We run a regional electricity grid and are putting a framework out to tender for a heavy-lift battery hexacopter. It will carry tools, insulators and line fittings to towers that have no road, from vans with a crew of two to four.

1. Volume: 100 aircraft a year.
2. Payload: 80 kg for at least 12 minutes of hover, or 100 kg for at least 6 minutes, landing with a fifth of the charge left.
3. Power: no more than 22 kW in hover at full load.
4. Batteries: our chargers serve lithium packs of 67.5 V nominal. One person changes each unit without tools, so it weighs 12 kg at most.
5. Load points: our slings hook to four eyes on a rectangle 400 mm across and 330 mm along the aircraft. A crate 600 mm long, 400 mm wide and 420 mm high must go in from the side and hang underneath while the aircraft stands.
6. Transport: no more than 2,000 mm long, 1,000 mm wide and 1,200 mm high when packed, with nothing taken off.
7. Handling: no more than 80 kg without batteries, so that four people can lift it.
8. Readiness: two people make it ready to fly in ten minutes, without tools. Nothing that holds it together in flight may shake loose.
9. Weather: it flies in rain and dust.
10. Faults: losing one battery unit must leave a minute to land. A short circuit in one motor's supply must not stop the others.
11. Stopping: the crew can stop all rotors at the aircraft, and from outside the rotors, whatever the autopilot does.
12. Emergency: if control or propulsion is lost, the aircraft comes down slowly by itself, load included.

# The design

**What the loads come to**

1. **Mass and thrust.** I budget 96.8 kg with batteries for 80 kg of load. For 100 kg of load I leave out 20 kg of batteries. Both cases take off at 176.8 kg, or 289 N a rotor. Each rotor is rated at 550 N, a reserve of 3,300 / 1,734 = 1.9, and 550 N is the load case for every arm.

**Six large rotors on a short machine**

2. **Rotor size.** The rotors are 1,422 mm across. For the same thrust, hover power rises as diameter falls: 1,200 mm rotors would turn 22 kW into 26 kW.

3. **Three rotors up, three down.** Neighbouring axes are only 1,273 and 1,348 mm apart, so the discs overlap in plan. Alternate rotors therefore hang under their arms, and the front and rear side rotors run 247 mm apart in height. With all six on top, the axes need about 1,450 mm between them. With the nose and tail rotors where they are, that lengthens a side arm from 768 to about 1,000 mm and raises its fold moment from 422 to about 550 N m.

4. **Direct drive.** Hover takes 22,000 / 6 = 3,667 W a motor at about 1,670 rpm, which is 21 N m before losses. The motor gives 18 N m continuously and 35 N m at peak. Full thrust would take 21 × 550 / 289 = 40 N m before losses, so the reserve of 1.9 is not shown with this motor. A reducer would allow a smaller motor, but would need lubrication that works either way up. Two 6003 bearings carry the rotor. Their static rating is about 3.2 kN each, against 550 N of thrust.

**Arms that fold past each other**

5. **Folding, not detaching.** Loose arms would break need 6. The four side arms fold along the flanks. Their folds are 1,018 mm apart and each arm is 768 mm long, so they would collide in one plane. Hinge pins leaning 11° send the rear arms up and the front arms down, with the arms' ends at about 898 and 594 mm above the floor.

6. **Nose and tail fold down.** Folded sideways, a 637 mm arm would pass the 500 mm half width. These arms rise 8°, which lifts their folds 28 mm. The folded drives clear the floor by about 30 mm.

7. **The lock.** A cross pin needs clearance, and 0.1 mm over the 58 mm socket is 1.3 mm at the rotor. Instead, a threaded sleeve with a 6° cone wedges a tongue on the fork against the arm's socket. Eight turns move it 16 mm, clear of a 14 mm overlap. A spring plunger can drop in only within the last 0.85 mm, so a proud knob shows an open lock.

8. **Materials in the load path.** Arms are 50 × 46 mm carbon tube. The worst plain section is the side root tube where it enters the frame: 550 N × 865 mm / 3,480 mm³ = 137 MPa. Forks and sockets are 7075, with round relief grooves at the roots of the side hinges. At nose and tail, thrust shuts the fold. The pin then takes at least 350 N m / 51 mm = 6.9 kN, or 3.4 kN in each shear plane: about 45 MPa where its tapped hole reaches one of them.

**A frame with holes for batteries**

9. **Two plates, 76.2 mm apart.** The 3.04 mm 6061 plates are bolted over box sections, with sleeves inside so that the bolts cannot crush them. A single plate of the same weight has about 1/500 of the bending stiffness. A side arm puts up to 550 N × 1,061 mm / 79 mm = 7.4 kN into each plate.

10. **Four 10 kg packs, lifted out upward.** One large battery breaks the 12 kg limit. Hung wholly under the belly, packs would have to be changed from below. They stand in cages sunk through the frame, pressed onto foam by turn buttons.

11. **Room for the crate.** Two bent tube legs carry the frame. The tie between the skids and the cage floors leave about 520 mm of height for the 420 mm crate.

**Current, stopping and rescue**

12. **Fuses at both ends.** Hover draws 22,000 / 67.5 = 326 A. Each pack has a 300 A fuse inside and another at the plus bar, so a faulty lead is cut off from both sides. Each arm has its own 180 A fuse. Pulling the four plugs isolates the aircraft.

13. **Leads through the folds.** Each arm has two 16 mm² leads and a signal lead. They join at a plug in the root tube, pass the open fold, and have loose turns in the arm to pay out as it folds.

14. **Stop.** A button on the rear cover and a radio receiver each clamp all six throttle lines at the power board. The flight controller can read them but not bar them.

15. **Parachute.** It sits in a canister over the centre. Its four 25 kN bridle legs run outside to pad eyes bolted through the frame, so the canister takes none of the opening load.

**Making 100 a year**

- Plates, hatch, cage pieces and flanges: laser-cut, and the cage straps folded. They need no dies of their own.
- Rails, cross members, legs and ties: stock tube, sawn or bent, drilled and milled in jigs.
- Blocks, forks, sockets, hubs and motor parts: turned and milled. The two hinge bores of each fork are reamed in line.
- Motor mounts: 600 a year use about 100 m of one extrusion, so the clamp and motor table share a constant section.
- Pod shells: 600 of each hand justify moulds. They ask for draft, even walls and rounded inside corners.
- Covers: vacuum-formed ASA, with 3° of draft on their skirts.
- Fuse carrier and skid tees: sintered nylon.
- Bought: motor stators and magnet rings, speed controllers, blades, packs, plugs, carbon tubes, parachute, and avionics other than the power board.

**Putting it together, and taking it apart**

1. Bond the root tubes into blocks and forks, and screw the blocks to the belly plate.
2. Add rails, cross members, arm leads, bus bars and fuses, then close the deck.
3. Fit sockets, cages and the undercarriage.
4. Build each arm with its motor, plug in its leads and pin it to its fork.
5. Fit avionics, the hatch with its canister, and covers.
6. Fit blades and packs last.

For service, four screws free the hatch over every fuse of the bus bars. A motor or speed controller comes off its arm alone.

**Check against the needs**

The model that follows does not yet have the weight saving, the stronger motors, or any larger rotors with longer arms and legs that I ask for below, and each of them holds up its release.

1. Volume: the processes suit 100 a year.
2. Endurance: 8.1 kWh × 0.8 / 22 kW = 17.7 minutes with four packs, and 8.8 with two, against 12 and 6. Met by calculation, to be flown.
3. Power: not shown at the budgeted mass, and missed by the present estimate. The 22 kW is a budget: ideal rotors would take about 15 kW, so rotors, motors and controllers must together reach 15 / 22 = 68%, with overlapping discs. That must be measured. The pieces and cables add up to about 115 kg, not 96.8 kg. Hover then takes about 25.5 kW, with endurance of 15 and 7.6 minutes and a thrust reserve of 1.7. About 18 kg must come out of frame, arms and drives, besides what the changes below add. What cannot be saved there calls for larger rotors, and so longer arms and legs.
4. Batteries: met, 67.5 V and 10 kg against 12 kg, with latches and plugs worked by hand.
5. Load points and crate: met. The eyes stand 400 × 330 mm apart, and the crate has about 520 mm for its 420 mm of height and over 700 mm between the legs for its 600 mm of length.
6. Packed size: met as drawn, under 1,760 mm long, 850 mm over the feet and 1,063 mm high, against 2,000, 1,000 and 1,200 mm. Longer legs may add no more than 1,200 − 1,063 = 137 mm, which also limits the rotors.
7. Handling: 57 kg by budget, but about 75 kg by the estimate. That leaves 5 kg for heavier motors and any larger rotors, so the weight must be checked again with these.
8. Readiness: no tools are needed, and a plunger catches each lock. Screws have locknuts, lock washers, thread-locker or nylon patches. The ten minutes, and the locks under vibration, are to be tested.
9. Weather: contacts in the inverted pods are sealed, but the flaps in the mouths of canopy and tail cover only stop splashes, and both covers stand a few millimetres clear of the deck. What lies under them and under the hatch is therefore bought sealed or coated with insulating lacquer. The minus bar gets its lacquer before the fuse carrier covers it, with the seats of the pack lugs left bare. These and the plus bar get theirs once all lugs and fuses are bolted down, and again after each change of a fuse. To be tested.
10. Faults: the minute is missed at the estimated mass. With two packs at a fifth of their charge, the one left lasts 2.025 kWh × 0.2 / 25.5 kW = 57 s, or 66 s at 22 kW. The weight saving must mend that, or packs with more charge within 12 kg. The one left carries 326 A, or about 380 A at the estimated mass. Its plug is rated at 500 A for a minute, but its two 300 A fuses must hold as long, and the pack must be ordered for that current; both are to be tested. Whether only the faulty arm's fuse blows is to be tested.
11. Stopping: provided for in the circuit; both stops and the radio's range are to be tested.
12. Emergency: descent speed and opening load are to be tested.

Weak spots, all still open:

- Full-load hover exceeds the motor's continuous torque. A longer, heavier motor must replace it, with 21 × 195 / 176.8 = 23 N m continuously and 40 N m at peak, before losses, and more if the rotors grow; its temperature must be measured. Its length has to be worked out together with the weight and the rotors, as it also brings the folded front blades nearer the legs.
- The tail blades pass about 80 mm under the fold at rest. Blades of carbon-filled nylon, like those of the upper rotors, may rise an estimated 72 mm in fast flight. That would leave 8 mm, so the three lower rotors, which share one blade, have a stiffer, dearer one of carbon fibre on a foam core, whose rise must be measured before fast flight.
- The side forks' thinner cheek is 9.7 mm thick at the hinge bore. With 8.7 mm it would have an estimated 276 MPa there under full thrust, against about 290 MPa for 100,000 cycles; with 9.7 mm it has about 276 × 8.7 / 9.7 = 248 MPa. The forks need a fatigue test.
- The nose and tail must be folded on level ground. The buyer must be asked whether the sites allow it; if not, the legs must be longer.

design.py (build123d, millimetres) builds the pieces and their assembly, and ends with product, the parts list, where each made piece names the folder of its shop programs. Its other words: bodies: what moves as one, the first standing still; joins: how the copies of a body hold; joints: a tree, each at 0 in the pose drawn; stops: copies that meet at the end of a range; cables: drawn only; order: each copy with the way it comes from, and how far; show: about six seconds of the product at work; carries: the load of its use; yearly: how many are made in a year; spec: the ratings, loads, sizes and flows of such a product; drives: what moves each axis; tools: tool points with their payload; balances: it walks, flies, swims or balances. Part 1 of 5:

FILE: design.py
"""Heavy-lift cargo hexacopter: six folding arms, three upright and three inverted rotors, four quick-change packs."""

import math
from functools import cache

from build123d import *


# ---- Layout: the nose points to -y
ARM_Z = 746                                # plane of the side arms
SIDE_X, SIDE_Y, SWEEP = 1061, 674, 12.4    # side motors, and the sweep of their arms
END_Y, RISE, END_BLOCK_Y = 1378, 8, 545    # nose and tail motors, the rise of their arms, and where these leave the arm plane
SIDE_SPAN, END_SPAN = 768, 637             # fold to motor
LEAN = 11                                  # of the side hinge pins: the folded arms pass over and under each other
SIDE_FOLD, END_FOLD = 106, 107             # as far as the folded size asks
BAY_Y = 23.5                               # middle of the centre bay

# ---- Frame
PLATE, DEPTH = 3.04, 76.2                               # sheet and box section as stocked
BELLY_TOP, DECK_Z = ARM_Z - DEPTH / 2, ARM_Z + DEPTH / 2
BELLY_Z, DECK_TOP = BELLY_TOP - PLATE, DECK_Z + PLATE
RAIL_X, RAIL_W, RAIL_L, RAIL_WALL = 171, 38.1, 860, 2
RAIL_SIDE = RAIL_X + RAIL_W / 2
CROSS_W, CROSS_L, CROSS_WALL = 25.4, 303, 1.9
CROSS_WINDOW, EDGING_T = (44, 62, 8), 2                 # cable way: width, height, corner; its rubber edging
CROSS_NOTCH = (17.5, 42, 5)                             # at each end, for the duct of the pack leads: depth, height, corner
SLEEVE_D, SLEEVE_WALL, SLEEVE_HOLE = 9.525, 1.5, 9.7
OUTBOARD_D, OUTBOARD_WALL = 15.875, 4.6                 # spacers on the bolts beside the rails
CLEAR = {3: 3.4, 4: 4.5, 5: 5.5, 6: 6.6, 8: 9}
PITCH = {3: 0.5, 4: 0.7, 5: 0.8, 6: 1, 8: 1.25}
CORE = {3: 2.5, 4: 3.3, 5: 4.2, 6: 5, 8: 6.8}
FLAT_HEAD = {3: 6.72, 4: 8.96}                          # ISO 10642
PLATE_QUARTER = [(RAIL_SIDE, 146), (212, 156), (212, 174), (RAIL_SIDE, 184), (RAIL_SIDE, 312), (236, 312), (236, 400), (227, 450),
                 (210, 526), (150, 513), (150, 545), (118, 580), (45, 615)]
PLATE_CORNER, EDGE_BREAK = 4, 0.3
EYE_AT = (200, 165)                                     # cargo eyes
ROOT_L, END_L, BLOCK_W = 70, 90, 72                     # arm root blocks
ROOT_AT = -132                                          # middle of a side block, from the fold
BLOCK_BOLT_Y, ROOT_BOLT_X, END_BOLT_X = 29, (-27, 0, 27), (-35, 0, 35)
BLOCK_THREAD = 15
BLOCK_RIB, BLOCK_WALL, BLOCK_CORNER = 11, 4, 3.5        # the blocks' pockets, under the plates: ribs at the bolts, wall round the bore, corner
BLOCK_WELL, BLOCK_CROWN, AERIAL_CROWN = (27, 12), 36, 19        # beside the bore: middle, width; over it: width, and between an aerial's threads
AERIAL_AT = (13.5, 15)                                  # on a root block
GROMMET_HOLE, GROMMET_BORE = 20, 15
HATCH_WAY, HATCH_SIZE, HATCH_SCREW = (200, 168, 12), (244, 180, 10), (112, 70)      # over the bus bars: width, length, corner
FRONT_WAY, REAR_WAY, SUPPLY_WAY, COAX_WAY, TRIGGER_WAY = (58, -428), (70, 556), (98, 556), (110, -452), (-70, 71)       # cable ways

# ---- Battery bays
CAGE_X, CAGE_OFFSET = 77, 252.5
CAGE_YS = (BAY_Y - CAGE_OFFSET, BAY_Y + CAGE_OFFSET)
CAGE_W, CAGE_L, CAGE_H, CAGE_T, CAGE_FLANGE = 118, 260, 134, 1.9, 28
CAGE_BOLT = (42, CAGE_L / 2 + 18)
CAGE_SLOT_W, CAGE_SLOTS, CAGE_SLOT_R = 32, ((20, 91), (116, 125)), 1.5
CAGE_END_SLOTS, CAGE_SIDE_SLOTS = (-28, 28), (-90, -30, 30, 90)
GUIDE_TOP, FINGER_W = CAGE_H + PLATE + DEPTH - 0.5, 30  # the cage's sides run on up to the deck
CAGE_WAY = (CAGE_W + 0.6, CAGE_L + 8)                   # their window in the belly
CROSS_YS = [y + s * CAGE_BOLT[1] for y in CAGE_YS for s in (-1, 1)]
CAGE_BOLT_XS = [s * CAGE_X + t * CAGE_BOLT[0] for s in (-1, 1) for t in (-1, 1)]
RAIL_BOLT_YS = (-EYE_AT[1], CROSS_YS[1], CROSS_YS[2], EYE_AT[1])
PAD_SIZE, PAD_Y, PAD_SQUEEZE = (100, 18, 12), 95, 3.6   # two foam strips: the latches squeeze them with 200 N, twice a pack's weight
SIDE_PAD, SIDE_PAD_Z, PAD_CORNER = (50, 20, 2.4), 103.5, 2      # take up the pack's play on all four sides
PACK_W, PACK_L, PACK_LID, PACK_LEAD_IN = 111, 253, 16, 5
GRIP_L, GRIP_BAR, GRIP_ROOM = 110, (16, 10), 32         # the sunk handle: length, bar, and room for the fingers beside and under it
PACK_LEADS = (26, -45)                                  # where the leads leave the lid
LATCH_L, LATCH_W, LATCH_T, LATCH_BORE, LATCH_OFFSET, LATCH_SHIM = 72, 34, 6.35, 8.1, 80, 0.4
LATCH_KEEL, LATCH_RAMP = 9, 4.5                         # an unlatched pack stands 2 high, or from 0 to 4
PAD_Z = BELLY_Z - CAGE_H + CAGE_T
PACK_Z = PAD_Z + PAD_SIZE[2] - PAD_SQUEEZE
PACK_H = DECK_TOP + LATCH_SHIM - PACK_Z                 # its shoulder bears on the latches
CLINCH_HOLE, CLINCH_SHANK, SHOULDER_L = {5: 6.4, 6: 8.75}, 0.9, 10      # self-clinching nuts, and the latch's shoulder screw
LATCH_YS = [y + s * LATCH_OFFSET for y in CAGE_YS for s in (-1, 1)]
PLUNGER_D, PLUNGER_PITCH, PLUNGER_THREAD, PLUNGER_PIN, PLUNGER_STROKE = 8, 0.75, 6, 4, 5    # index plungers of latches and lock sleeves
PLUNGER_HEX, PLUNGER_KNOB = (10, 4), (14, 7)
CATCH_R, CATCH_HOLE = 14.5, 4.4                         # a latch's plunger, and its holes in the deck
SOCKET_X, SOCKET_YS, LEAD_GAP, PACK_LEAD_D = 178, (-229, 268), 10, 11
LEAD_SLOT, LEAD_WALL, LEAD_LIP = (17, 37), 1.25, 1.3    # under each socket, and its grommet
LEAD_SLANT, LEAD_WINDOW_AT = 40, (29, 742)              # the leads cross the rail at a slant, to a window in its inner wall: along from the socket, and height
LEAD_DUCT, LEAD_DUCT_AT = (15, 90, 40, 1), (136, 744)   # width, length, height, wall; its middle from the centre bay's, and height
POLE_D, POLE_NOSES, POLE_L, PLUG_H = 10, (14.5, 16), 18, 26     # contacts, the unlike shrouds of minus and plus, and their length
DATA_X, DATA_NOSE = 7.5, (5.6, 8)                       # the plug's CAN contacts
TAB_XS, TAB_W, TAB_ZS, BARB = (-10, -8.4), 6, (-9, 16), (0.8, 3)    # the plug's latch: its tongue from tip to root, and the barb's reach and length
TAB_PRESS = 4                                           # degrees
CAP_T, CAP_NOSE, CAP_Z, LANYARD_AT = 2.5, 5, -16, (33, 20)          # a socket's cap, where it is parked on the housing, and its lanyard's hole
HOUSING_L, HOUSING_H, HOUSING_BACK, HOUSING_DROP, HOUSING_SCREW_Y = 80, 34, 15.5, 49, 30
SOCKET_SIZE, HOUSING_WAY = (24, 46, 24, 5), (20, 40)    # width, length, depth, corner; way for the leads
RIVET_HOLE, RIVET_HEAD, FOOT_T = 7, 8, 8                # flush rivet nuts M5
CLIP_Y, CLIP_T, CLIP_POCKET, CLIP_SCREW_Z, CLIP_WELL = 128, 16, 6, 20, 10
CLAW_R, CLAW_TIP, LINER_T, LINER_SEAT = 30, 19, 6, (50.4, 52.2)     # rubber liner of the claw
LIP_GAP, LIP_X, LIP_MOUTH = 47.5, 12, 53                # its lips, where their lead-in starts, and where it ends
LIP_SHIFT = 0.5                                         # the tube comes in at a slant, and the lips are centred on its way

# ---- Power distribution and avionics
BAR_W, BAR_T, MINUS_L, PLUS_L, INSULATOR_H = 38.1, 6.35, 182, 146, 20
MINUS_TOP, PLUS_TOP = BELLY_TOP + INSULATOR_H + BAR_T, 758      # the plus bar lies over the minus bar, on the fuse carrier
MINUS_POST_X, PLUS_POST_X, FEED_X = 50, 36, 67
LUG_PITCH, LUG_ROW, PACK_LUG_AT, PACK_LUG_TURN = 13, 9, (83, 12), 25
FUSE_PITCH, FUSE_ROW, PACK_FUSE_AT, FUSE_LUG_TURN = 22, 12, (52, 9.5), 20
# BS 88-4 fuse links: diameter and length of the body, overall length, fixing centres, width and thickness of the tags, bolt
ARM_FUSE, PACK_FUSE = (17.7, 25.4, 55.6, 41.8, 12.7, 0.8, 6), (25.4, 29.5, 67.6, 52, 19, 3.3, 8)
ARM_LUG, PACK_LUG = (12, 2, 10, 26, 6), (17, 3, 13, 32, 8)      # width and thickness of the palm, barrel, length, bolt
LOCK_WASHERS = {6: (6.4, 10, 1), 8: (8.4, 13, 1.2)}
PILLAR_FLATS, PILLAR_L, PILLAR_BOSS = {6: 10, 8: 13}, 10, {6: 16, 8: 20}        # brass pillars, bonded in the carrier
CARRIER_SIZE, CARRIER_Z, CARRIER_LEG, FUSE_WINDOW = (132, 144, 3), 746, (30, 38), (18, 32)
BARRIER_XS, BARRIER_YS, BARRIER_T, BARRIER_TOP = (11, 35), (20, 62), 2, 764
FEED_T, FEEDS = 0.8, ((4, 16), (10, 42))                # the converters' terminals: barrel and length, plain and fused
CONVERTER_X, CONVERTER_SIZE, CONVERTER_PITCH = 128, (74, 36, 18), 64
CAN_HUB_X, CAN_HUB_SIZE = 82, (24, 40, 10)
DUCT = (36, 100, 18, 1.5)                               # for the thin leads, under the bus bars: width, length, height, wall
TRUNKING, TRUNKING_SHELVES = (30, 264, 60, 1.2), (23.5, 42)     # between the cages, with a channel each for thin, minus and plus leads
ARM_PLUG, ARM_PLUG_Z, ARM_PLUG_XS = (14, 26, 3), 5.5, (-75, -45, -19)       # in each root tube: width, height, corner; back of the jack, joint, back of the plug
BUNG_X, BUNG_T, BUNG_RIDGE = -60, 6, 1
COMPASS_SIZE, COMPASS_DEPTH, COMPASS_WAY, COMPASS_HOLE = (27.6, 40), 430, (-408, 722), 16   # in the front port leg; where its lead crosses the rail
STOP_RECEIVER_AT, STOP_RECEIVER_SIZE = (-122, 578), (30, 24, 12)
TRAY_Y, TRAY_W, TRAY_L, TRAY_T, DAMPER_AT, DAMPER_H = -500, 170, 92, 1.9, (62, 37), 10
BOARD_Y, BOARD_W, BOARD_L, BOARD_T, BOARD_HOLE, BOARD_LIFT = 570, 110, 62, 1.6, (50, 26), 8
BOARD_PLUGS = {"throttle": [(s * x, -25) for x in (34, 21, 8) for s in (1, -1)], "supply": [(49, 10), (-49, 10)], "controller": [(21, 25), (-21, 25)],
               "stop": (49, -4), "parachute": (-49, -4), "radio stop": (0, 15)}
CAMERA_AT, CAMERA_PITCH = (-115, -556), 30              # beside the nose arm, so that nothing stands in its view ahead

# ---- Covers
COVER_T, COVER_DRAFT, COVER_RIM = 2, 3, 730
CANOPY_PLAN = [(62, -652), (146, -582), (174, -520), (174, -392)]
CANOPY_DOME = (380, -450, 860)                          # radius, and the y and z of its crown
CANOPY_POST_L, REAR_POST_L, COVER_HOLE = 100, 45, 6
CANOPY_TOP, RIDGE_HALF, RIDGE_SLOPE = DECK_TOP + CANOPY_POST_L + COVER_T, 39, 14
RIDGE_SIDE = [(-662, 700), (-656, 824), (-574, CANOPY_TOP), (-430, CANOPY_TOP), (-408, 846), (-408, 700)]
CANOPY_NOTCH, CANOPY_CHIN = (-523, 792), ((-590, COVER_RIM), (-664, 750))
MOUTH_W, MOUTH_R, CANOPY_MOUTH, REAR_MOUTH = 88, 14, 818, 804
CANOPY_POSTS = [(0, -445), (0, -560)]
REAR_PLAN = [(202, 530), (202, 562), (152, 608), (58, 664)]
REAR_TOP, REAR_NOTCH = DECK_TOP + REAR_POST_L + COVER_T, (176, 790)
REAR_POSTS = [(-135, 549), (135, 549), (-62, 596), (62, 596)]
BLOCK_POST_X, BLOCK_POST_THREAD = -CANOPY_POSTS[1][1] - END_BLOCK_Y, 6      # the front post stands in the nose block
STOP_AT, STOP_HOLE = (114, 577), 12.2
SEAL_T, SEAL_BORE, SEAL_UP, SEAL_DOWN = 3, 48.9, 58, 32

# ---- Parachute canister
CAN_D, CAN_WALL, CAN_H = 203.2, 1.6, 192
CAN_BORE = CAN_D - 2 * CAN_WALL
POST_L, POST_R, POSTS = 67, 85, 8
POST_AT = [(POST_R * math.cos(a), POST_R * math.sin(a)) for a in (math.radians(360 / POSTS * (k + 0.5)) for k in range(POSTS))]
CAN_FLOOR_D = 207                                       # the tube stands on it
CAN_NOTCH, CAN_LEAD_IN = (30, 28), 0.8                  # the bridle's way out at the back: width, depth
LID_D, LID_H = 208, 11
LID_T, LID_HOLLOW, SPIGOT_D, SPIGOT_L = 2, 188, CAN_BORE - 2, 12
FOAM, GROOVE_D, GROOVE_W, GROOVE_Z = (6, 5), 192.6, 6, -6       # width and thickness of the lid's foam ring, and its groove
ANCHOR_PLATE, ANCHOR_BOW = (68, 20, 4), (33, 14, 8)     # pad eyes of the bridle; the bow's span, height and bar

# ---- Undercarriage
LEG_D, LEG_WALL, LEG_R = 31.75, 1.9, 80
SKID_X, SKID_Y, SKID_Z, SPLAY = 397, 539, 28, 0.284     # SPLAY: outward and lengthwise, a millimetre of height
FLANGE_T = 6.35
FLANGE_Z = BELLY_Z - FLANGE_T
FLANGE_BOX, FLANGE_BOLTS = (161, 312, 235, 395), [(RAIL_X, 330), (RAIL_X, 385), (226, 321), (224, 385)]
LEG_TILT = math.degrees(math.atan(SPLAY * math.sqrt(2)))
CUP_D, CUP_WALL, CUP_L, LEG_SHORT, LEG_BOLT = 41.275, 5.5, 34, 7, 22
CUP_BORE, CUP_LEAD_IN, FLANGE_VENT = 32.1, 0.8, 10      # bored after welding, with room for the stock tube's scatter and for epoxy
BRACE_Z, BRACE_D, BRACE_WALL = 421, 25.4, 1.6
BRACE_TILT = math.degrees(math.asin(SPLAY / math.hypot(1, SPLAY, SPLAY)))
CLAMP_ZS, CLAMP_HALF, CLAMP_GAP, CLAMP_SCREWS = (-15, 24), 26, 0.5, [(y, z) for y in (-21.5, 21.5) for z in (-8, 17)]
SADDLE_FACE, SADDLE_END, SADDLE_FLOOR, SADDLE_D, SADDLE_PIN = 27, 50, 22, 31, 39
SADDLE_HALF, CAP_SEAT, CAP_HALF = 17, 6, 18.5
TEE_L, TEE_WALL, TEE_REACH, TEE_SCREW, TEE_EAR, TEE_GAP = 84, 3.6, 52, (26, 21), 6.5, 0.5
TEE_BOLT_X, TEE_BOSS = 42, 16.8
FOOT_Y, FOOT_L, FOOT_GRIP = 391, 64, 2

# ---- Arms and folds
TUBE_D, TUBE_BORE, TUBE_SEAT = 50, 46, 50.25            # the tubes are ground to 50 +0 -0.1, which leaves 0.12 to 0.18 of epoxy
TUBE_END, PIN_PLAY = -10, 0.1                           # where the tube ends in the pod; its holes on the screws that clock it
FORK_R, FORK_L, FORK_LIP, LIP_D, FORK_SCREW_XS = 33, 96, 10, 44, (-84, -42)
LIP_CHAMFER = 1.5                                       # where the leads bend over the open fold
PIN_Y, PIN_D, KNUCKLE_R, KNUCKLE_FILLET, FLAT_Y = 44, 12, 14, 6.5, 29.5
CHEEK_OUT, CHEEK_BACK, GAP_BACK, GAP_CORNER = 29, -30, -25, 5
EAR_HALF, EAR_L, EAR_FILLET, HEEL = 18, 24, 6.5, (3, 16)        # HEEL: where the face that stops the fold begins and ends
CHEEK_RELIEF, EAR_RELIEF = 7.938, 4.763                 # round grooves at the roots of a side fold's cheeks and ear, against fatigue
TONGUE_R, TONGUE_L, TONGUE_EDGE, TONGUE_FILLET, TAPER = 35, 42, -3, 9.525, 6
SOCKET_R, SOCKET_L, SOCKET_LIP, SOCKET_PIN_X = 29, 93, 4, 20
CROWN_X, CROWN_R = 75, 27.5                             # the socket's plain end
CROWN_HOLES, CROWN_HOLE_D, CROWN_HOLE_X = 12, 6.5, 79.6     # the lock's plunger finds them only within the last half turn
LOCK_R, LOCK_PITCH, LOCK_TURNS, LOCK_FROM, LOCK_END = 38, 2, 8, 28, 88      # thread M58 x 2
LOCK_RESERVE = 2.5                                      # travel left to take up play and wear
CONE_END = TONGUE_L + LOCK_RESERVE + 1
SOCKET_THREAD_X, LOCK_THREAD_XS, LOCK_TAIL_R = 49, (54, 73), 30.5
STOP_RING, STOP_RING_X, STOP_GROOVE_W = (53.4, 60, 1), LOCK_THREAD_XS[1] + LOCK_TURNS * LOCK_PITCH, 1.1     # ends the open sleeve's travel
FLUTES, FLUTE_R, FLUTE_DEPTH, FLUTE_FROM = 8, 8, 2.5, 66        # the sleeve's grip
PLUNGER_X, PLUNGER_SEAT = 80, 36.5
BUSH_D, BUSH_L, BUSH_FLANGE = 14, 11, (20, 1)
CHEEK_INS = (-EAR_HALF - BUSH_FLANGE[1], EAR_HALF + BUSH_FLANGE[1] + 0.3)       # the ear is drawn against the first
DISC_SPRINGS, HINGE_WASHER = (12.2, 25, 9.5), (8.4, 16, 1.6)    # three nested pairs, 10.65 high when free and 9 when flat: they press with 5.5 kN
PIN_HEAD, PIN_THREAD, PIN_SHORT = (18, 12), 18, 1.6     # the pin ends short of the washer, so that the screw sets the springs
PIN_CAP, PIN_FLATS, LEDGE_PLAY = (25, 3), 19, 0.2       # the cap stands clear of the cheek, for wear, and one of its flats lies along a side fork's ledge
PIN_L, PIN_TOP = EAR_HALF + BUSH_FLANGE[1] + CHEEK_OUT + DISC_SPRINGS[2] - PIN_SHORT, PIN_HEAD[1] + PIN_CAP[1]
LEDGE_X, LEDGE_Z = -PIN_FLATS / 2 - LEDGE_PLAY, EAR_HALF + BUSH_FLANGE[1] + PIN_TOP
# Nose and tail folds: the pin passes through the barrel, so that nothing hangs lower than the sleeve, over the tail rotor or the floor
END_PIN_Y, END_FLOOR, END_CUT_Y, END_TONGUE_EDGE = 22, -14.5, 1, -12    # END_FLOOR: of the gap between the cheeks; END_CUT_Y: where the barrel gives way to them
END_FORK_LIP, END_WAY, END_WAY_Y, END_GAP_FILLET = 20, 36, -4, 5
END_EAR_HALF, END_EAR_L, END_EAR_TOP, END_HEEL = 14.5, 21, 8.5, (2, 13)
END_SOCKET_LIP, END_SOCKET_PIN_X = 26, 35
LINING = (12.2, 28, 1.5)                                # friction washers of the brake
END_PIN_SEAT = END_EAR_HALF + LINING[2] + PLATE
END_CHEEK_INS = (-END_EAR_HALF - LINING[2], END_PIN_SEAT + 0.3)

# ---- Drive pod: x along the arm, z along the motor's axis
MOUNT_XS, MOUNT_R, MOUNT_TOP, MOUNT_T, MOUNT_HALF = (-120, 48), 28.5, 34, 6.5, 47
MOUNT_RAW, MOUNT_BORE, MOUNT_LEAD_IN = 49.2, 50.1, 1    # as extruded, and as bored up to the tube's end
JAW_HALF, JAW_Z, SLIT, CLAMP_XS, CLAMP_Z = 9, -41.5, 2, (-90, -45), -33
SLIT_SEAL = (3, 5)                                      # foam strip, squeezed by a third
POD_PIN_X, WINDOW = -28, (-99, 28, 30, 6)               # cable window: x, length, width, corner
PILOT_D, PILOT_H, BASE_PCD = 40, 2, 85
BASE_BOLTS = [(BASE_PCD / 2 * math.cos(math.radians(a)), BASE_PCD / 2 * math.sin(math.radians(a))) for a in (60, 120, 240, 300)]
TABLE_VENT, TABLE_RIM, TABLE_VENT_DEPTH = (23, 62, 12, 3.5), (5, 3), 7       # under the motor's cooling passages: radii, spoke, corner
ESC_XS, ESC_HALF, ESC_TOP, ESC_SCREW = (-136, -78), 47, 68, (-99, 37)
ESC_CASE_SCREWS = [(-128, 57), (-90, 57)]
DRIVE_PLUG_Z, DRIVE_PLUG_FLANGE, DRIVE_PLUG_NOSE = 17, 2, (18, 26, 12)
GASKET_T, GASKET_ROOM = 1.5, 1.2                        # on its flange
PHASE_ANGLES, PHASE_SOCKETS, PHASE_D = (135, 225, 105), [(-86, 34), (-86, -34), (-111, 34)], 6.5       # the vents that the phase leads leave by
PHASE_PLUG, PHASE_PIN, PHASE_HOLE = (11, 20), (8, 14), 11.5
PHASE_CORD, PHASE_GLAND = 1.5, (10.4, 2)                # an O-ring on each pin, and its seat in the speed controller
SHELL_T, SHELL_SEAM, SHELL_SCREW = 2.5, 0.2, (-54, 30.5)
SHELL_FILLET, ROOT_FILLET, SHUT_OFF = 1.3, 0.6, 4       # inside corners, the roots of ribs and steps, and the lean at which the mould shuts in the openings
KEEL_XS, KEEL_Z, KEEL_SCREW = (-19, 48), -42, (44, -38)     # the shell's keel lies against the clamp's jaw
SHELL_SHOULDER, SHELL_HEAD, SHELL_THREAD = 4, (7, 2), 6     # shoulder screws M3
RIB_XS, RIB_ZS, RIB_W, RIB_LEAN, RIB_H = (-119, -111), (8, 22), 3, 7, 1     # two slanted ribs beside the collar
# height, and half the plan at that height
SHELL_ROWS = [(-42, [(68, 0), (65, 17), (48, 35), (24, 42), (-34, 40), (-90, 26), (-108, 22), (-110, 0)]),
              (-15, [(78, 0), (75, 27), (55, 58), (27, 76), (-35, 77), (-94, 52.5), (-118, 42), (-120, 0)]),
              (29, [(84, 0), (81, 29), (59, 62), (29, 80), (-36, 81), (-96, 59), (-125, 54), (-127, 0)]),
              (48, [(72, 0), (70, 24), (52, 53), (26, 69), (-32, 69), (-94, 55), (-123, 51), (-125, 0)])]
SHELL_TOP, SHELL_FLOOR, SHELL_STEP = 47, -33, (-74, 33.6)
VENT_X, VENT_PITCH, VENTS, VENT_L, VENT_WS = -22, 12, 6, 30, (7.2, 4.6)     # in the shell's floor
NOTCH_Y = 15                                            # of the floor's opening round the clamp's jaw
COLLAR_R, COLLAR_XS, COLLAR_CONE, COLLAR_BORE = 36, (-132, -102), 3, TUBE_D + 0.4
COLLAR_GAP = (26, 17)                                   # where it is open under the speed controller: length, half width
SCOOP_XS, SCOOP_Z, SCOOP_DEPTH = (-24, 0), 32, 1        # a shallow scoop in the shell's shoulder
SCOOP_LAP = 4                                           # the wall behind it is set in this far beyond its edge
BEARING_6003 = (17, 35, 10)                             # bore, outside, width
BEARING_ZS = (46, 78)
BASE_FLANGE, BASE_TOP, BASE_WAIST = (126, 38), 88, 31
BASE_NECK, BASE_SHOULDER = 95, (100, 2)                 # under the stator: its shoulder is a narrow land, diameter and height
STATOR_BORE, STATOR_D, STATOR_Z, STATOR_H, TEETH, MAGNETS = 96, 137.5, 58, 25, 36, 42
BASE_POCKET, BASE_VENT = (21, 44.5, 5, 6.5), (56.5, 8, 12)          # radii, spoke, corner; circle, hole, count
BASE_WINDOW, BASE_FOOT = (20.5, 45.5, 3, 5), 15         # the passages widen above the foot, which holds the threads
BELL_D, BELL_BORE, BELL_ZS, BELL_TOP, RING_SCREW_Z, RING_SCREWS = 148, 143.6, (50, 96), 99, 89.5, 8
CAP_RIM, CAP_WEB, CAP_BOSS, CAP_NOSE_D = (66, 84), 95, (28, 90), 22
CAP_VENT, CAP_NOTCH = (34, 62, 8, 5), (16, 7, 3.5)       # radii, spoke, corner; count, width, depth
SHAFT_HEAD, SHAFT_END, RETAINER_T = (24, 3), 46.4, 3
HUB_L, HUB_W, HUB_R, HUB_TOP, HUB_STEP, HUB_SCREW, HUB_SEAT = 112, 44, 16, 117, 5, 14, 108
PIVOT_X, ROOT_R, ROOT_T, SLIP_T = 38, 17, 11, 1
BLADE_Z = HUB_TOP + SLIP_T + ROOT_T / 2
CUSHION_T, SQUEEZE = 2, 0.4                             # the silicone washer that sets a blade's friction
BLADE_BUSH = (8.2, 12, ROOT_T + 2 * SLIP_T + CUSHION_T - SQUEEZE)       # bore, outside, length
HUB_PLATE_Z, HUB_PLATE_T, HUB_PLATE_SEAT = HUB_TOP + BLADE_BUSH[2], 6, 3.2
ROTOR_R, BLADE_FOLD = 711, 90
# radius, chord, pitch angle, thickness, leading edge, height
BLADE_ROWS = [(62, 31, 0, 9.5, 15.5, 0), (76, 42, 9, 10, 18, 0), (100, 68, 19, 10.5, 24, 0), (140, 87, 22, 10.5, 29, 1), (210, 92, 19, 10, 31, 4),
              (320, 82, 14, 8, 29, 7), (450, 66, 10.5, 6, 24, 7), (570, 51, 8.5, 4.5, 18, 3), (650, 41, 7.5, 3.6, 12, -3), (688, 33, 7, 3, 5, -10),
              (ROTOR_R, 22, 7, 2.2, -4, -20)]


# ---- Small helpers
def sin(degrees):
    return math.sin(math.radians(degrees))


def cos(degrees):
    return math.cos(math.radians(degrees))


def tan(degrees):
    return math.tan(math.radians(degrees))


def four(x, y):
    return [(x, y), (-x, y), (-x, -y), (x, -y)]


def across(half):
    """An outline from its half on the +x side."""
    return [*half, *((-x, y) for x, y in reversed(half))]


def outline(points, plane=Plane.XY, corner=0):
    """A closed polygon as a sketch, with round corners if asked."""
    if sum(a[0] * b[1] - a[1] * b[0] for a, b in zip(points, [*points[1:], points[0]])) < 0:
        points = points[::-1]
    with BuildSketch(plane) as drawn:
        Polygon(*points, align=None)
        if corner:
            fillet(drawn.vertices(), corner)
    return drawn.sketch


def inset(points, by):
    """The corners of a convex polygon, its sides moved in."""
    turn = math.copysign(1, sum(a[0] * b[1] - a[1] * b[0] for a, b in zip(points, [*points[1:], points[0]])))
    moved = []
    for a, b, c in zip([points[-1], *points], points, [*points[1:], points[0]]):
        u, v = (Vector(b) - Vector(a)).normalized(), (Vector(c) - Vector(b)).normalized()
        shift = Vector(-u.Y - v.Y, u.X + v.X) * (turn * by / (1 + u.dot(v)))
        moved.append((b[0] + shift.X, b[1] + shift.Y))
    return moved


def drill(at, way, d, depth, mode=Mode.SUBTRACT):
    """A hole in the piece being built, from a point along a direction."""
    add(Solid.make_cylinder(d / 2, depth, Plane(at, z_dir=way)), mode=mode)


def tap(at, way, size, depth):
    """A blind thread, with its tap drill three pitches deeper."""
    drill(at, way, size, depth)
    drill(at, way, CORE[size], depth + 3 * PITCH[size])


def countersink(at, way, head):
    """The seat of a 90 degree head that lies flush with the point."""
    r = head / 2
    add(Solid.make_cone(r + 1, 0, r + 1, Plane(Vector(at) - Vector(way), z_dir=way)), mode=Mode.SUBTRACT)


def sector_windows(z, inner, outer, spoke, corner, count, within=None):
    """Windows between straight spokes, the first spoke along x."""
    with BuildSketch(Plane.XY.offset(z)) as windows:
        Circle(outer)
        Circle(inner, mode=Mode.SUBTRACT)
        with PolarLocations((inner + outer) / 2, count):
            Rectangle(outer - inner + 8, spoke, mode=Mode.SUBTRACT)
        if within:
            Polygon(*within, align=None, mode=Mode.INTERSECT)
        fillet(windows.vertices(), corner)
    return windows.sketch


def make_turned(profile):
    with BuildPart() as turned:
        revolve(outline(profile, Plane.XZ), Axis.Z)
    return turned.part


@cache
def make_ring(bore, d, length):
    return make_turned([(bore / 2, 0), (d / 2, 0), (d / 2, length), (bore / 2, length)])


# ---- Where the arms stand
def arm_at(x, y, z, heading, rise):
    return Pos(x, y, z) * Rot(Z=heading) * Rot(Y=-rise)


END_Z = ARM_Z + (END_Y - END_BLOCK_Y) * tan(RISE)
END_AT = END_SPAN - (END_Y - END_BLOCK_Y) / cos(RISE)   # middle of an end block, from the fold
# name, motor, span, roll of the fold, rotor on top
ARMS = [("nose", arm_at(0, -END_Y, END_Z, -90, RISE), END_SPAN, -90, True),
        ("tail", arm_at(0, END_Y, END_Z, 90, RISE), END_SPAN, -90, False),
        ("front port", arm_at(SIDE_X, -SIDE_Y, ARM_Z, -SWEEP, 0), SIDE_SPAN, -LEAN, False),
        ("front starboard", arm_at(-SIDE_X, -SIDE_Y, ARM_Z, 180 + SWEEP, 0), SIDE_SPAN, 180 + LEAN, False),
        ("rear port", arm_at(SIDE_X, SIDE_Y, ARM_Z, SWEEP, 0), SIDE_SPAN, 180 - LEAN, True),
        ("rear starboard", arm_at(-SIDE_X, SIDE_Y, ARM_Z, 180 - SWEEP, 0), SIDE_SPAN, LEAN, True)]
ROOTS = [motor * Pos(-span, 0, 0) for name, motor, span, roll, upper in ARMS]
FOLDS = [root * Rot(X=arm[3]) for root, arm in zip(ROOTS, ARMS)]
HINGES = [fold * Pos(0, END_PIN_Y if k < 2 else PIN_Y, 0) for k, fold in enumerate(FOLDS)]
PODS = [motor * Rot(X=0 if upper else 180) for name, motor, span, roll, upper in ARMS]
ROTORS = [pod * Rot(Z=90) for pod in PODS]
END_BLOCKS = [Pos(0, s * END_BLOCK_Y, ARM_Z) * Rot(Z=s * 90) for s in (-1, 1)]
ROOT_BLOCKS = [root * Pos(ROOT_AT, 0, 0) for root in ROOTS[2:]]


def point(place, *local):
    return (place * Pos(*local)).position


def way(place, *local):
    return point(place, *local) - place.position


BLOCK_BOLTS = [tuple(point(block, x, s * BLOCK_BOLT_Y, 0))[:2] for blocks, xs in ((END_BLOCKS, END_BOLT_X), (ROOT_BLOCKS, ROOT_BOLT_X))
               for block in blocks for x in xs for s in (1, -1)]
AERIALS = [tuple(point(block, AERIAL_AT[0], s * AERIAL_AT[1], 0))[:2] for block, s in zip(ROOT_BLOCKS, (1, -1))]
LEG_BOLTS = [spot for x, y in FLANGE_BOLTS for spot in four(x, y)]
CAGE_BOLTS = [(x, y) for y in CROSS_YS for x in CAGE_BOLT_XS]
RAIL_BOLTS = [(s * RAIL_X, y) for s in (1, -1) for y in RAIL_BOLT_YS]
ANCHOR_PITCH = RAIL_X - CAGE_BOLT_XS[-1]
ANCHORS = [(s * (RAIL_X - ANCHOR_PITCH / 2), y) for s in (1, -1) for y in CROSS_YS[1:3]]
ANCHOR_BOLTS = [(x + s * ANCHOR_PITCH / 2, y) for x, y in ANCHORS for s in (1, -1)]
THROUGH_BOLTS = LEG_BOLTS + CAGE_BOLTS + RAIL_BOLTS + four(*EYE_AT)
OUTBOARD_BOLTS = [(x, y) for x, y in THROUGH_BOLTS if abs(x) > RAIL_SIDE]
CAGES = [Pos(s * CAGE_X, y, 0) * Rot(Z=90 - 90 * s) for s in (1, -1) for y in CAGE_YS]
RIVET_SPOTS = four(CLIP_Y, CLIP_SCREW_Z) + [(y + s * HOUSING_SCREW_Y, 0) for y in SOCKET_YS for s in (-1, 1)]
DECK_WAYS = [(s * x, y) for x, y in (FRONT_WAY, REAR_WAY, SUPPLY_WAY) for s in (1, -1)]
SOCKET_SPOTS = [(s * SOCKET_X, y) for s in (1, -1) for y in SOCKET_YS]
HATCH_SCREWS = [(x, BAY_Y + y) for x, y in four(*HATCH_SCREW)]
CATCH_HOLES = [(x, y + v) for y in LATCH_YS for x, v in ((CATCH_R, 0), (0, CATCH_R))]       # shut and open
BELLY_WAYS = [(s * COAX_WAY[0], COAX_WAY[1]) for s in (1, -1)]
DAMPERS = [(x, TRAY_Y + y) for x, y in four(*DAMPER_AT)]
BOARD_POSTS = [(x, BOARD_Y + y) for x, y in four(*BOARD_HOLE)]
CAN_POSTS = [(x, BAY_Y + y) for x, y in POST_AT]
DECK_TAPS = DAMPERS + BOARD_POSTS                       # M3
DECK_NUTS = {5: HATCH_SCREWS + CANOPY_POSTS[:1] + REAR_POSTS, 6: [(0, y) for y in LATCH_YS]}
INSULATORS = [(s * MINUS_POST_X, BAY_Y) for s in (1, -1)]
CARRIER_FEET = [(x, BAY_Y + y) for x, y in four(*CARRIER_LEG)]
LUG_TAPS, FUSE_TAPS = ([(k * pitch, s * row) for s in (-1, 1) for k in (-1, 0, 1)] for pitch, row in ((LUG_PITCH, LUG_ROW), (FUSE_PITCH, FUSE_ROW)))
BAR_TAPS = {"minus": {6: LUG_TAPS, 8: four(*PACK_LUG_AT)}, "plus": {6: FUSE_TAPS, 8: four(*PACK_FUSE_AT)}}
FEED_TAPS = [(s * FEED_X, 0) for s in (1, -1)]
# Size, place and top of the carrier's pillars: under each fuse's outer tag, and under the plus bar
PILLARS = ([(fuse[6], x, y + math.copysign(fuse[3], y), PLUS_TOP) for fuse in (ARM_FUSE, PACK_FUSE) for x, y in BAR_TAPS["plus"][fuse[6]]]
           + [(6, s * PLUS_POST_X, 0, PLUS_TOP - BAR_T) for s in (1, -1)])
CONVERTERS = [(s * CONVERTER_X, BAY_Y) for s in (1, -1)]
CONVERTER_SCREWS = [(x, y + s * CONVERTER_PITCH / 2) for x, y in CONVERTERS for s in (1, -1)]
CAMERA_SCREWS = [(CAMERA_AT[0] + s * CAMERA_PITCH / 2, CAMERA_AT[1]) for s in (1, -1)]
PHASE_VENTS = [(BASE_VENT[0] * cos(a), BASE_VENT[0] * sin(a)) for a in PHASE_ANGLES]


def clip_centre():
    """Where the folded front port arm crosses its clip, from the rail's face and the arm plane."""
    folded = FOLDS[2] * Pos(0, PIN_Y, 0) * Rot(Z=SIDE_FOLD) * Pos(0, -PIN_Y, 0)
    start, along = folded.position, way(folded, 1, 0, 0)
    at = start + along * ((CLIP_Y - start.Y) / along.Y)
    return at.X - RAIL_SIDE, ARM_Z - at.Z


def inward(y):
    """The way to the centre bay."""
    return math.copysign(1, BAY_Y - y)


LEAD_WINDOWS = [(y + inward(y) * LEAD_WINDOW_AT[0], LEAD_WINDOW_AT[1]) for y in SOCKET_YS]


def leg_at(z):
    """The axis of the rear port leg at a height."""
    return SKID_X - SPLAY * (z - SKID_Z), SKID_Y - SPLAY * (z - SKID_Z)


# ---- Frame
def frame_plate(window, holes):
    """Outline, pack windows and bolt holes that belly and deck share."""
    with BuildSketch() as flat:
        add(outline(across([*((x, -y) for x, y in reversed(PLATE_QUARTER)), *PLATE_QUARTER]), corner=PLATE_CORNER))
        with Locations(*CAGES):
            RectangleRounded(*window, PLATE_CORNER, mode=Mode.SUBTRACT)
        for spots, d in [(THROUGH_BOLTS + BLOCK_BOLTS, CLEAR[6]), (AERIALS, CLEAR[5]), *holes]:
            with Locations(*spots):
                Circle(d / 2, mode=Mode.SUBTRACT)
    return flat.sketch


def make_belly_plate():
    with BuildPart() as plate:
        extrude(frame_plate(CAGE_WAY, [(INSULATORS + CARRIER_FEET, CLEAR[6]), (CONVERTER_SCREWS, CLEAR[4]), (CAMERA_SCREWS, CLEAR[3]), (BELLY_WAYS, GROMMET_HOLE),
                                       (four(*leg_at(FLANGE_Z))[3:], COMPASS_HOLE)]), PLATE)
    return plate.part


def make_deck_plate():
    with BuildPart() as plate:
        extrude(frame_plate((CAGE_W - 2 * CAGE_T, CAGE_L - 2 * CAGE_T),
                            [(DECK_WAYS, GROMMET_HOLE), (CATCH_HOLES, CATCH_HOLE), (DECK_TAPS, 3), (CANOPY_POSTS[1:], CLEAR[5]),
                             *((spots, CLINCH_HOLE[size]) for size, spots in DECK_NUTS.items())]), PLATE)
        with BuildSketch():
            with Locations((0, BAY_Y)):
                RectangleRounded(*HATCH_WAY)
            with Locations(*SOCKET_SPOTS):
                SlotOverall(*LEAD_SLOT[::-1], rotation=90)
        extrude(amount=PLATE, mode=Mode.SUBTRACT)
    return plate.part


def make_hatch():
    """The canister stands on it. Four screws outside the canister free both together, and bare every terminal and fuse of the bus bars."""
    with BuildPart() as hatch:
        with BuildSketch():
            RectangleRounded(*HATCH_SIZE)
            for spots, d in (([TRIGGER_WAY], GROMMET_HOLE), (four(*HATCH_SCREW), CLEAR[5]), (POST_AT, CLINCH_HOLE[5])):
                with Locations(*spots):
                    Circle(d / 2, mode=Mode.SUBTRACT)
        extrude(amount=PLATE)
    return hatch.part


def rail_holes(side):
    """Each hole of a rail: where it enters, its direction, size and depth. side is 1 to port, -1 to starboard."""
    sleeves = [*RAIL_BOLT_YS, *(s * y for x, y in FLANGE_BOLTS if x == RAIL_X for s in (1, -1))]
    wall = RAIL_WALL + 1
    return ([((0, y, s * DEPTH / 2), (0, 0, -s), SLEEVE_HOLE, wall) for y in sleeves for s in (1, -1)]
            + [((side * RAIL_W / 2, y, z), (-side, 0, 0), RIVET_HOLE, wall) for y, z in RIVET_SPOTS]
            + [((s * RAIL_W / 2, COMPASS_WAY[0], COMPASS_WAY[1] - ARM_Z), (-s, 0, 0), COMPASS_HOLE, wall) for s in (1, -1) if side > 0])


def make_rail(side):
    with BuildPart() as rail:
        Box(RAIL_W, RAIL_L, DEPTH)
        Box(RAIL_W - 2 * RAIL_WALL, RAIL_L, DEPTH - 2 * RAIL_WALL, mode=Mode.SUBTRACT)
        for at, along, d, depth in rail_holes(side):
            drill(at, along, d, depth)
            if d == RIVET_HOLE:
                countersink(at, along, RIVET_HEAD)
        with BuildSketch(Plane.XY.offset(DEPTH / 2)):
            with Locations(*((side * (SOCKET_X - RAIL_X), y) for y in SOCKET_YS)):
                SlotOverall(*LEAD_SLOT[::-1], rotation=90)
        extrude(amount=-RAIL_WALL, mode=Mode.SUBTRACT)
        with BuildSketch(Plane.YZ):
            with Locations(*((y, z - ARM_Z) for y, z in LEAD_WINDOWS)):
                RectangleRounded(*CROSS_WINDOW, rotation=90)
        extrude(amount=-side * RAIL_W, mode=Mode.SUBTRACT)
    return rail.part


def make_port_rail():
    return make_rail(1)


def make_starboard_rail():
    return make_rail(-1)


def make_cross_member():
    with BuildPart() as member:
        Box(CROSS_L, CROSS_W, DEPTH)
        Box(CROSS_L, CROSS_W - 2 * CROSS_WALL, DEPTH - 2 * CROSS_WALL, mode=Mode.SUBTRACT)
        with BuildSketch(Plane.XZ):
            RectangleRounded(*CROSS_WINDOW)
            with Locations(*((s * CROSS_L / 2, LEAD_DUCT_AT[1] - ARM_Z) for s in (1, -1))):
                RectangleRounded(2 * CROSS_NOTCH[0], *CROSS_NOTCH[1:])
        extrude(amount=CROSS_W, both=True, mode=Mode.SUBTRACT)
        for x in CAGE_BOLT_XS:
            drill((x, 0, -DEPTH / 2), (0, 0, 1), SLEEVE_HOLE, DEPTH)
    return member.part


def make_crush_sleeve():
    return make_ring(SLEEVE_D - 2 * SLEEVE_WALL, SLEEVE_D, DEPTH)


def make_outboard_spacer():
    return make_ring(OUTBOARD_D - 2 * OUTBOARD_WALL, OUTBOARD_D, DEPTH)


def block_pockets(bolt_xs, rise, s, crowns):
    """Middle, length, width and depth of each pocket in a block's deck (1) or belly (-1) face. crowns is the width over the bore, bay by bay."""
    pockets = []
    for start, end, crown in zip(bolt_xs, bolt_xs[1:], crowns):
        x, length = (start + end) / 2, end - start - BLOCK_RIB
        axis = (s * x + length / 2) * tan(rise)
        for y, width in [(t * BLOCK_WELL[0], BLOCK_WELL[1]) for t in (1, -1)] + [(0, crown)] * bool(crown):
            wall = math.sqrt((TUBE_SEAT / 2 + BLOCK_WALL) ** 2 - max(abs(y) - width / 2, 0) ** 2) / cos(rise)
            pockets.append((x, y, length, width, round(DEPTH / 2 - axis - wall)))
    return pockets


ROOT_POCKETS = {s: block_pockets(ROOT_BOLT_X, 0, s, (BLOCK_CROWN, AERIAL_CROWN)) for s in (1, -1)}
END_POCKETS = {s: block_pockets(END_BOLT_X, RISE, s, (BLOCK_CROWN, 0)[::s]) for s in (1, -1)}


def arm_block(length, bolt_xs, rise, pockets):
    """A block between the plates that takes a root tube."""
    with BuildPart() as block:
        Box(length, BLOCK_W, DEPTH)
        chamfer(block.edges().filter_by(Axis.X), 1)
        Cylinder(TUBE_SEAT / 2, 2 * length, rotation=(0, 90 - rise, 0), mode=Mode.SUBTRACT)
        for s in (1, -1):
            for x in bolt_xs:
                for y in (BLOCK_BOLT_Y, -BLOCK_BOLT_Y):
                    tap((x, y, s * DEPTH / 2), (0, 0, -s), 6, BLOCK_THREAD)
            for x, y, pocket_l, pocket_w, depth in pockets[s]:
                with BuildSketch(Plane.XY.offset(s * DEPTH / 2)), Locations((x, y)):
                    RectangleRounded(pocket_l, pocket_w, BLOCK_CORNER)
                extrude(amount=-s * depth, mode=Mode.SUBTRACT)
        drill((0, 0, DEPTH / 2), (0, 0, -1), 5, DEPTH / 4)
    return block.part


def make_root_block():
    with BuildPart() as block:
        add(arm_block(ROOT_L, ROOT_BOLT_X, 0, ROOT_POCKETS))
        chamfer(block.edges().filter_by(GeomType.CIRCLE).filter_by(lambda e: e.radius > 20), 0.5)
        for s in (1, -1):
            for y in (AERIAL_AT[1], -AERIAL_AT[1]):
                tap((AERIAL_AT[0], y, s * DEPTH / 2), (0, 0, -s), 5, 9)
    return block.part


def make_end_block():
    with BuildPart() as block:
        add(arm_block(END_L, END_BOLT_X, RISE, END_POCKETS))
        tap((BLOCK_POST_X, 0, DEPTH / 2), (0, 0, -1), 5, BLOCK_POST_THREAD)
    return block.part


# ---- Battery bays
def cage_slots(plane, centres):
    with BuildSketch(plane) as slots:
        for low, high in CAGE_SLOTS:
            with Locations(*((c, (low + high) / 2) for c in centres)):
                RectangleRounded(CAGE_SLOT_W, high - low, CAGE_SLOT_R)
    return slots.sketch

def make_cage_strap():
    """Floor, ends and flanges of a battery cage."""
    t, l, h = CAGE_T, CAGE_L / 2, CAGE_H
    with BuildPart() as strap:
        with BuildSketch(Plane.YZ) as section:
            Polygon((-l, 0), (l, 0), (l, h - t), (l + CAGE_FLANGE, h - t), (l + CAGE_FLANGE, h), (l - t, h), (l - t, t), (t - l, t), (t - l, h),
                    (-l - CAGE_FLANGE, h), (-l - CAGE_FLANGE, h - t), (-l, h - t), align=None)
            for corners, radius in (([(l, 0), (l - t, h)], 2 * t), ([(l - t, t), (l, h - t)], t)):
                fillet(section.vertices().filter_by(lambda v: any(math.dist((abs(v.X), v.Y), c) < 0.01 for c in corners)), radius)
        extrude(amount=CAGE_W / 2 - t, both=True)
        extrude(cage_slots(Plane.XZ, CAGE_END_SLOTS), l + 1, both=True, mode=Mode.SUBTRACT)
        with Locations(*((x, y, h) for x, y in four(*CAGE_BOLT))):
            Hole(CLEAR[6] / 2, t)
    return strap.part


def make_cage_side():
    """A slotted side, with two fingers that lead the pack down from the deck."""
    with BuildPart() as side:
        with BuildSketch() as flat:
            with Locations((0, CAGE_H / 2)):
                RectangleRounded(CAGE_L, CAGE_H, 2 * CAGE_T)
            with Locations((CAGE_SIDE_SLOTS[0], CAGE_H), (CAGE_SIDE_SLOTS[-1], CAGE_H)):
                Rectangle(FINGER_W, GUIDE_TOP - CAGE_H, align=(Align.CENTER, Align.MIN))
            fillet(flat.vertices().group_by(Axis.Y)[-1], 2 * CAGE_T)
            add(cage_slots(Plane.XY, CAGE_SIDE_SLOTS), mode=Mode.SUBTRACT)
        extrude(amount=CAGE_T)
    return side.part


def make_pad(width, length, thick):
    with BuildPart() as pad:
        with BuildSketch():
            RectangleRounded(width, length, PAD_CORNER)
        extrude(amount=thick)
    return pad.part


def make_pack_pad():
    return make_pad(*PAD_SIZE)


def make_pack_latch():
    """A turn button: as it comes across the spine, its ramps press both packs down onto their pads; along the spine both are free.
    Its plunger locks it either way."""
    section = across([(LATCH_KEEL / 2, 0), (LATCH_W / 2, LATCH_RAMP), (LATCH_W / 2, LATCH_T)])
    with BuildPart() as latch:
        with BuildSketch():
            SlotOverall(LATCH_L, LATCH_W)
            Circle(LATCH_BORE / 2, mode=Mode.SUBTRACT)
            with Locations((CATCH_R, 0)):
                Circle(PLUNGER_D / 2, mode=Mode.SUBTRACT)
        extrude(amount=LATCH_T)
        extrude(outline(section, Plane.YZ), LATCH_L, both=True, mode=Mode.INTERSECT)
    return latch.part


# Place and diameter of the plug's three noses; the cap has the same, and is parked in holes of these sizes
NOSES = [(0, -LEAD_GAP, POLE_NOSES[0]), (0, LEAD_GAP, POLE_NOSES[1]), (DATA_X, 0, DATA_NOSE[0])]
CAP_PARK = Pos(RAIL_SIDE - SOCKET_X + FOOT_T, 0, CAP_Z) * Rot(Y=90)


def make_socket_housing():
    """Stands on the deck and hangs over the rail's side."""
    side, half = RAIL_SIDE - SOCKET_X, HOUSING_L / 2
    width, length, depth, corner = SOCKET_SIZE
    with BuildPart() as housing:
        extrude(outline([(-HOUSING_BACK, 0), (side, 0), (side, -HOUSING_DROP), (side + FOOT_T, -HOUSING_DROP), (side + FOOT_T, HOUSING_H), (-HOUSING_BACK, HOUSING_H)],
                        Plane.XZ), half, both=True)
        fillet(housing.edges().filter_by(Axis.Z).filter_by(lambda e: abs(e.center().X - side) > 1), 4)
        chamfer(housing.edges().group_by(Axis.Z)[-1], 1.5)
        with BuildSketch(Plane.XY.offset(HOUSING_H)):
            RectangleRounded(width + 0.3, length + 0.3, corner)
        extrude(amount=-depth, mode=Mode.SUBTRACT)
        with BuildSketch():
            RectangleRounded(*HOUSING_WAY, corner)
        extrude(amount=HOUSING_H - depth, mode=Mode.SUBTRACT)
        for s in (1, -1):
            drill((side, s * HOUSING_SCREW_Y, ARM_Z - DECK_TOP), (1, 0, 0), CLEAR[5], FOOT_T)
        for x, y, d in NOSES:
            drill(point(CAP_PARK, x, y, 0), (-1, 0, 0), d, CAP_NOSE + 0.5)
        drill((side + FOOT_T, *LANYARD_AT), (-1, 0, 0), 2, CAP_NOSE + 0.5)
    return housing.part


def make_arm_clip():
    """Reaches up or down from the rail and takes a folded arm's tube."""
    x, z = clip_centre()
    claw = CLAW_R + 8
    with BuildPart() as clip:
        with BuildSketch(Plane.XZ) as side:
            Polygon((0, -30), (FOOT_T, -30), (x - 14, z - claw), (x + CLAW_TIP, z - claw), (x + CLAW_TIP, z + claw), (x - 23, z + claw), (0, 34), align=None)
            fillet(side.vertices().filter_by(lambda v: FOOT_T + 1 < v.X < x), 20)
            chamfer(side.vertices().group_by(Axis.X)[-1], 2)
            with Locations((x, z)):
                Circle(CLAW_R, mode=Mode.SUBTRACT)
                Rectangle(CLAW_TIP, 2 * CLAW_R, align=(Align.MIN, Align.CENTER), mode=Mode.SUBTRACT)
        extrude(amount=CLIP_T / 2, both=True)
        for s in (1, -1):
            pocket = outline([(8, 31), (57, 31), (x - 30, z - 43), (x - 42, z + 6)], Plane.XZ.offset(s * CLIP_T / 2), 5)
            extrude(pocket, CLIP_POCKET, both=True, mode=Mode.SUBTRACT)
            drill((0, 0, s * CLIP_SCREW_Z), (1, 0, 0), CLEAR[5], FOOT_T)
            drill((FOOT_T, 0, s * CLIP_SCREW_Z), (1, 0, 0), CLIP_WELL, x)
    return clip.part


def make_clip_liner():
    """Its lips close behind the tube, and keep the folded arm in the clip."""
    wide, high = LINER_SEAT
    with BuildPart() as liner:
        with BuildSketch():
            Circle(CLAW_R)
            Rectangle(CLAW_TIP, 2 * CLAW_R, align=(Align.MIN, Align.CENTER))
            SlotOverall(high, wide, rotation=90, mode=Mode.SUBTRACT)
            lip = [(0, LIP_GAP / 2), (LIP_X, LIP_GAP / 2), (CLAW_TIP, LIP_MOUTH / 2), (2 * CLAW_R, LIP_MOUTH / 2)]
            add(outline([*((x, LIP_SHIFT + y) for x, y in lip), *((x, LIP_SHIFT - y) for x, y in reversed(lip))]), mode=Mode.SUBTRACT)
        extrude(amount=LINER_T)
    return liner.part


def copper_bar(length, taps, post_x):
    with BuildPart() as bar:
        Box(length, BAR_W, BAR_T, align=(Align.CENTER, Align.CENTER, Align.MIN))
        for size, spots in (taps | {4: FEED_TAPS}).items():
            for x, y in spots:
                drill((x, y, 0), (0, 0, 1), size, BAR_T)
        for s in (1, -1):
            drill((s * post_x, 0, 0), (0, 0, 1), CLEAR[6], BAR_T)
    return bar.part


def make_bus_bar():
    return copper_bar(MINUS_L, BAR_TAPS["minus"], MINUS_POST_X)


def make_fuse_bar():
    return copper_bar(PLUS_L, BAR_TAPS["plus"], PLUS_POST_X)


def make_fuse_carrier():
    """Stands over the minus bar. Each terminal is clamped on a brass pillar, which ends blind in the nylon, so that nothing live shows below."""
    width, length, thick = CARRIER_SIZE
    with BuildPart() as carrier:
        with BuildSketch(Plane.XY.offset(CARRIER_Z)):
            RectangleRounded(width, length, 10)
            with Locations(*four(PACK_FUSE_AT[0], PACK_FUSE_AT[1] + PACK_FUSE[3] / 2)):
                RectangleRounded(*FUSE_WINDOW, 3, mode=Mode.SUBTRACT)
        extrude(amount=thick)
        with BuildSketch(Plane.XY.offset(CARRIER_Z)):
            with Locations(*(spot for x in BARRIER_XS for spot in four(x, sum(BARRIER_YS) / 2))):
                Rectangle(BARRIER_T, BARRIER_YS[1] - BARRIER_YS[0])
        extrude(amount=BARRIER_TOP - CARRIER_Z)
        for size, x, y, top in PILLARS:
            drill((x, y, top - 2), (0, 0, -1), PILLAR_BOSS[size], PILLAR_L, Mode.ADD)
        for x, y in four(*CARRIER_LEG):
            drill((x, y, BELLY_TOP), (0, 0, 1), PILLAR_BOSS[6], CARRIER_Z - BELLY_TOP, Mode.ADD)
        for size, x, y, top in PILLARS + [(6, x, y, BELLY_TOP + PILLAR_L) for x, y in four(*CARRIER_LEG)]:
            with BuildSketch(Plane.XY.offset(top)):
                with Locations((x, y)):
                    RegularPolygon(PILLAR_FLATS[size] / 2 + 0.1, 6, major_radius=False)
            extrude(amount=-PILLAR_L, mode=Mode.SUBTRACT)
    return carrier.part


def arm_plug_section(more=0):
    """Across a root tube."""
    width, height, corner = ARM_PLUG
    with BuildSketch(Plane.YZ) as section:
        with Locations((0, ARM_PLUG_Z)):
            RectangleRounded(width + 2 * more, height + 2 * more, corner + more)
    return section.sketch


def make_root_bung():
    """Shuts a root tube, and holds the jack of the arm's leads."""
    width, height, corner = ARM_PLUG
    with BuildPart() as bung:
        with BuildSketch():
            Circle(TUBE_BORE / 2 - 0.05)
            with Locations((0, ARM_PLUG_Z)):
                RectangleRounded(width - 0.4, height - 0.4, corner, mode=Mode.SUBTRACT)
        extrude(amount=BUNG_T)
    return bung.part


def make_avionics_tray():
    with BuildPart() as tray:
        with BuildSketch():
            RectangleRounded(TRAY_W, TRAY_L, 14)
            with Locations(*four(*DAMPER_AT)):
                Circle(CLEAR[3] / 2, mode=Mode.SUBTRACT)
        extrude(amount=TRAY_T)
    return tray.part


def make_power_board():
    with BuildPart() as board:
        with BuildSketch():
            Rectangle(BOARD_W, BOARD_L)
            with Locations(*four(*BOARD_HOLE)):
                Circle(1.6, mode=Mode.SUBTRACT)
        extrude(amount=BOARD_T)
    return board.part


# ---- Covers
def skirt(plan, wall, top, corner):
    """A drafted prism on a plan that is given at the rim."""
    sections = []
    for z in (COVER_RIM - 20, top):
        lean = wall + (z - COVER_RIM) * tan(COVER_DRAFT)
        sections.append(outline(inset(across(plan), lean), Plane.XY.offset(z), corner - lean))
    with BuildPart() as prism:
        loft(sections, ruled=True)
    return prism.part


@cache
def canopy_body(wall):
    """The canopy's outside, or what lies a wall further in."""
    radius, crown_y, crown_z = CANOPY_DOME
    with BuildPart() as shoulders:
        add(skirt(CANOPY_PLAN, wall, CANOPY_TOP, 36))
        with Locations((0, crown_y, crown_z - radius)):
            Sphere(radius - wall, rotation=(0, 90, 0), mode=Mode.INTERSECT)
        fillet(shoulders.faces().filter_by(GeomType.SPHERE).edges(), 7 - wall)
    flare = RIDGE_HALF + (CANOPY_TOP - 690) * tan(RIDGE_SLOPE)
    with BuildPart() as ridge:
        extrude(outline(inset(RIDGE_SIDE, wall), Plane.YZ), 100, both=True)
        extrude(outline(inset(across([(flare, 690), (RIDGE_HALF - 10 * tan(RIDGE_SLOPE), CANOPY_TOP + 10)]), wall), Plane.XZ), 700, mode=Mode.INTERSECT)
        fillet(ridge.edges().filter_by(lambda e: e.center().Z > 710), 14 - wall)
    with BuildPart() as body:
        add(shoulders.part)
        add(ridge.part)
        split(bisect_by=Plane.XY.offset(COVER_RIM - 10 - wall))
        fillet([e for e in new_edges(shoulders.part, ridge.part, combined=body.part) if e.center().Z > COVER_RIM - 8], 10 + wall)
    return body.part


def mouth(top, y):
    """The opening that an end arm leaves its cover by."""
    with BuildSketch(Plane.XZ.offset(-y)) as opening:
        with Locations((0, top - 60)):
            RectangleRounded(MOUTH_W, 120, MOUTH_R)
    return opening.sketch


def make_canopy():
    with BuildPart() as canopy:
        add(canopy_body(0))
        add(canopy_body(COVER_T), mode=Mode.SUBTRACT)
        notch_y, notch_z = CANOPY_NOTCH
        extrude(outline([(-380, 700), (-380, notch_z), (notch_y, notch_z), (notch_y, COVER_RIM), *CANOPY_CHIN, (CANOPY_CHIN[1][0], 700)], Plane.YZ),
                200, both=True, mode=Mode.SUBTRACT)
        extrude(mouth(CANOPY_MOUTH, -655), 12, both=True, mode=Mode.SUBTRACT)
        for x, y in CANOPY_POSTS:
            drill((x, y, CANOPY_TOP + 1), (0, 0, -1), COVER_HOLE, COVER_T + 2)
    return canopy.part


@cache
def rear_body(wall):
    with BuildPart() as body:
        add(skirt(REAR_PLAN, wall, REAR_TOP - wall, 14))
        fillet(body.faces().sort_by(Axis.Z)[-1].edges(), 6 - wall)
    return body.part


def make_rear_cover():
    with BuildPart() as cover:
        add(rear_body(0))
        add(rear_body(COVER_T), mode=Mode.SUBTRACT)
        split(bisect_by=Plane.XY.offset(COVER_RIM))
        with Locations((0, REAR_PLAN[0][1], COVER_RIM)):
            Box(2 * REAR_NOTCH[0], 24, 2 * (REAR_NOTCH[1] - COVER_RIM), mode=Mode.SUBTRACT)
        extrude(mouth(REAR_MOUTH, REAR_PLAN[-1][1]), 14, both=True, mode=Mode.SUBTRACT)
        for x, y in REAR_POSTS:
            drill((x, y, REAR_TOP + 1), (0, 0, -1), COVER_HOLE, COVER_T + 2)
        drill((*STOP_AT, REAR_TOP + 1), (0, 0, -1), STOP_HOLE, COVER_T + 2)
    return cover.part


def make_mouth_seal():
    """A splash flap in the mouth of canopy or rear cover, behind the arm's fork; it is not watertight."""
    with BuildPart() as seal:
        with BuildSketch():
            with Locations((0, (SEAL_UP - SEAL_DOWN) / 2)):
                RectangleRounded(MOUTH_W, SEAL_UP + SEAL_DOWN, MOUTH_R)
            Circle(SEAL_BORE / 2, mode=Mode.SUBTRACT)
        extrude(amount=SEAL_T)
    return seal.part
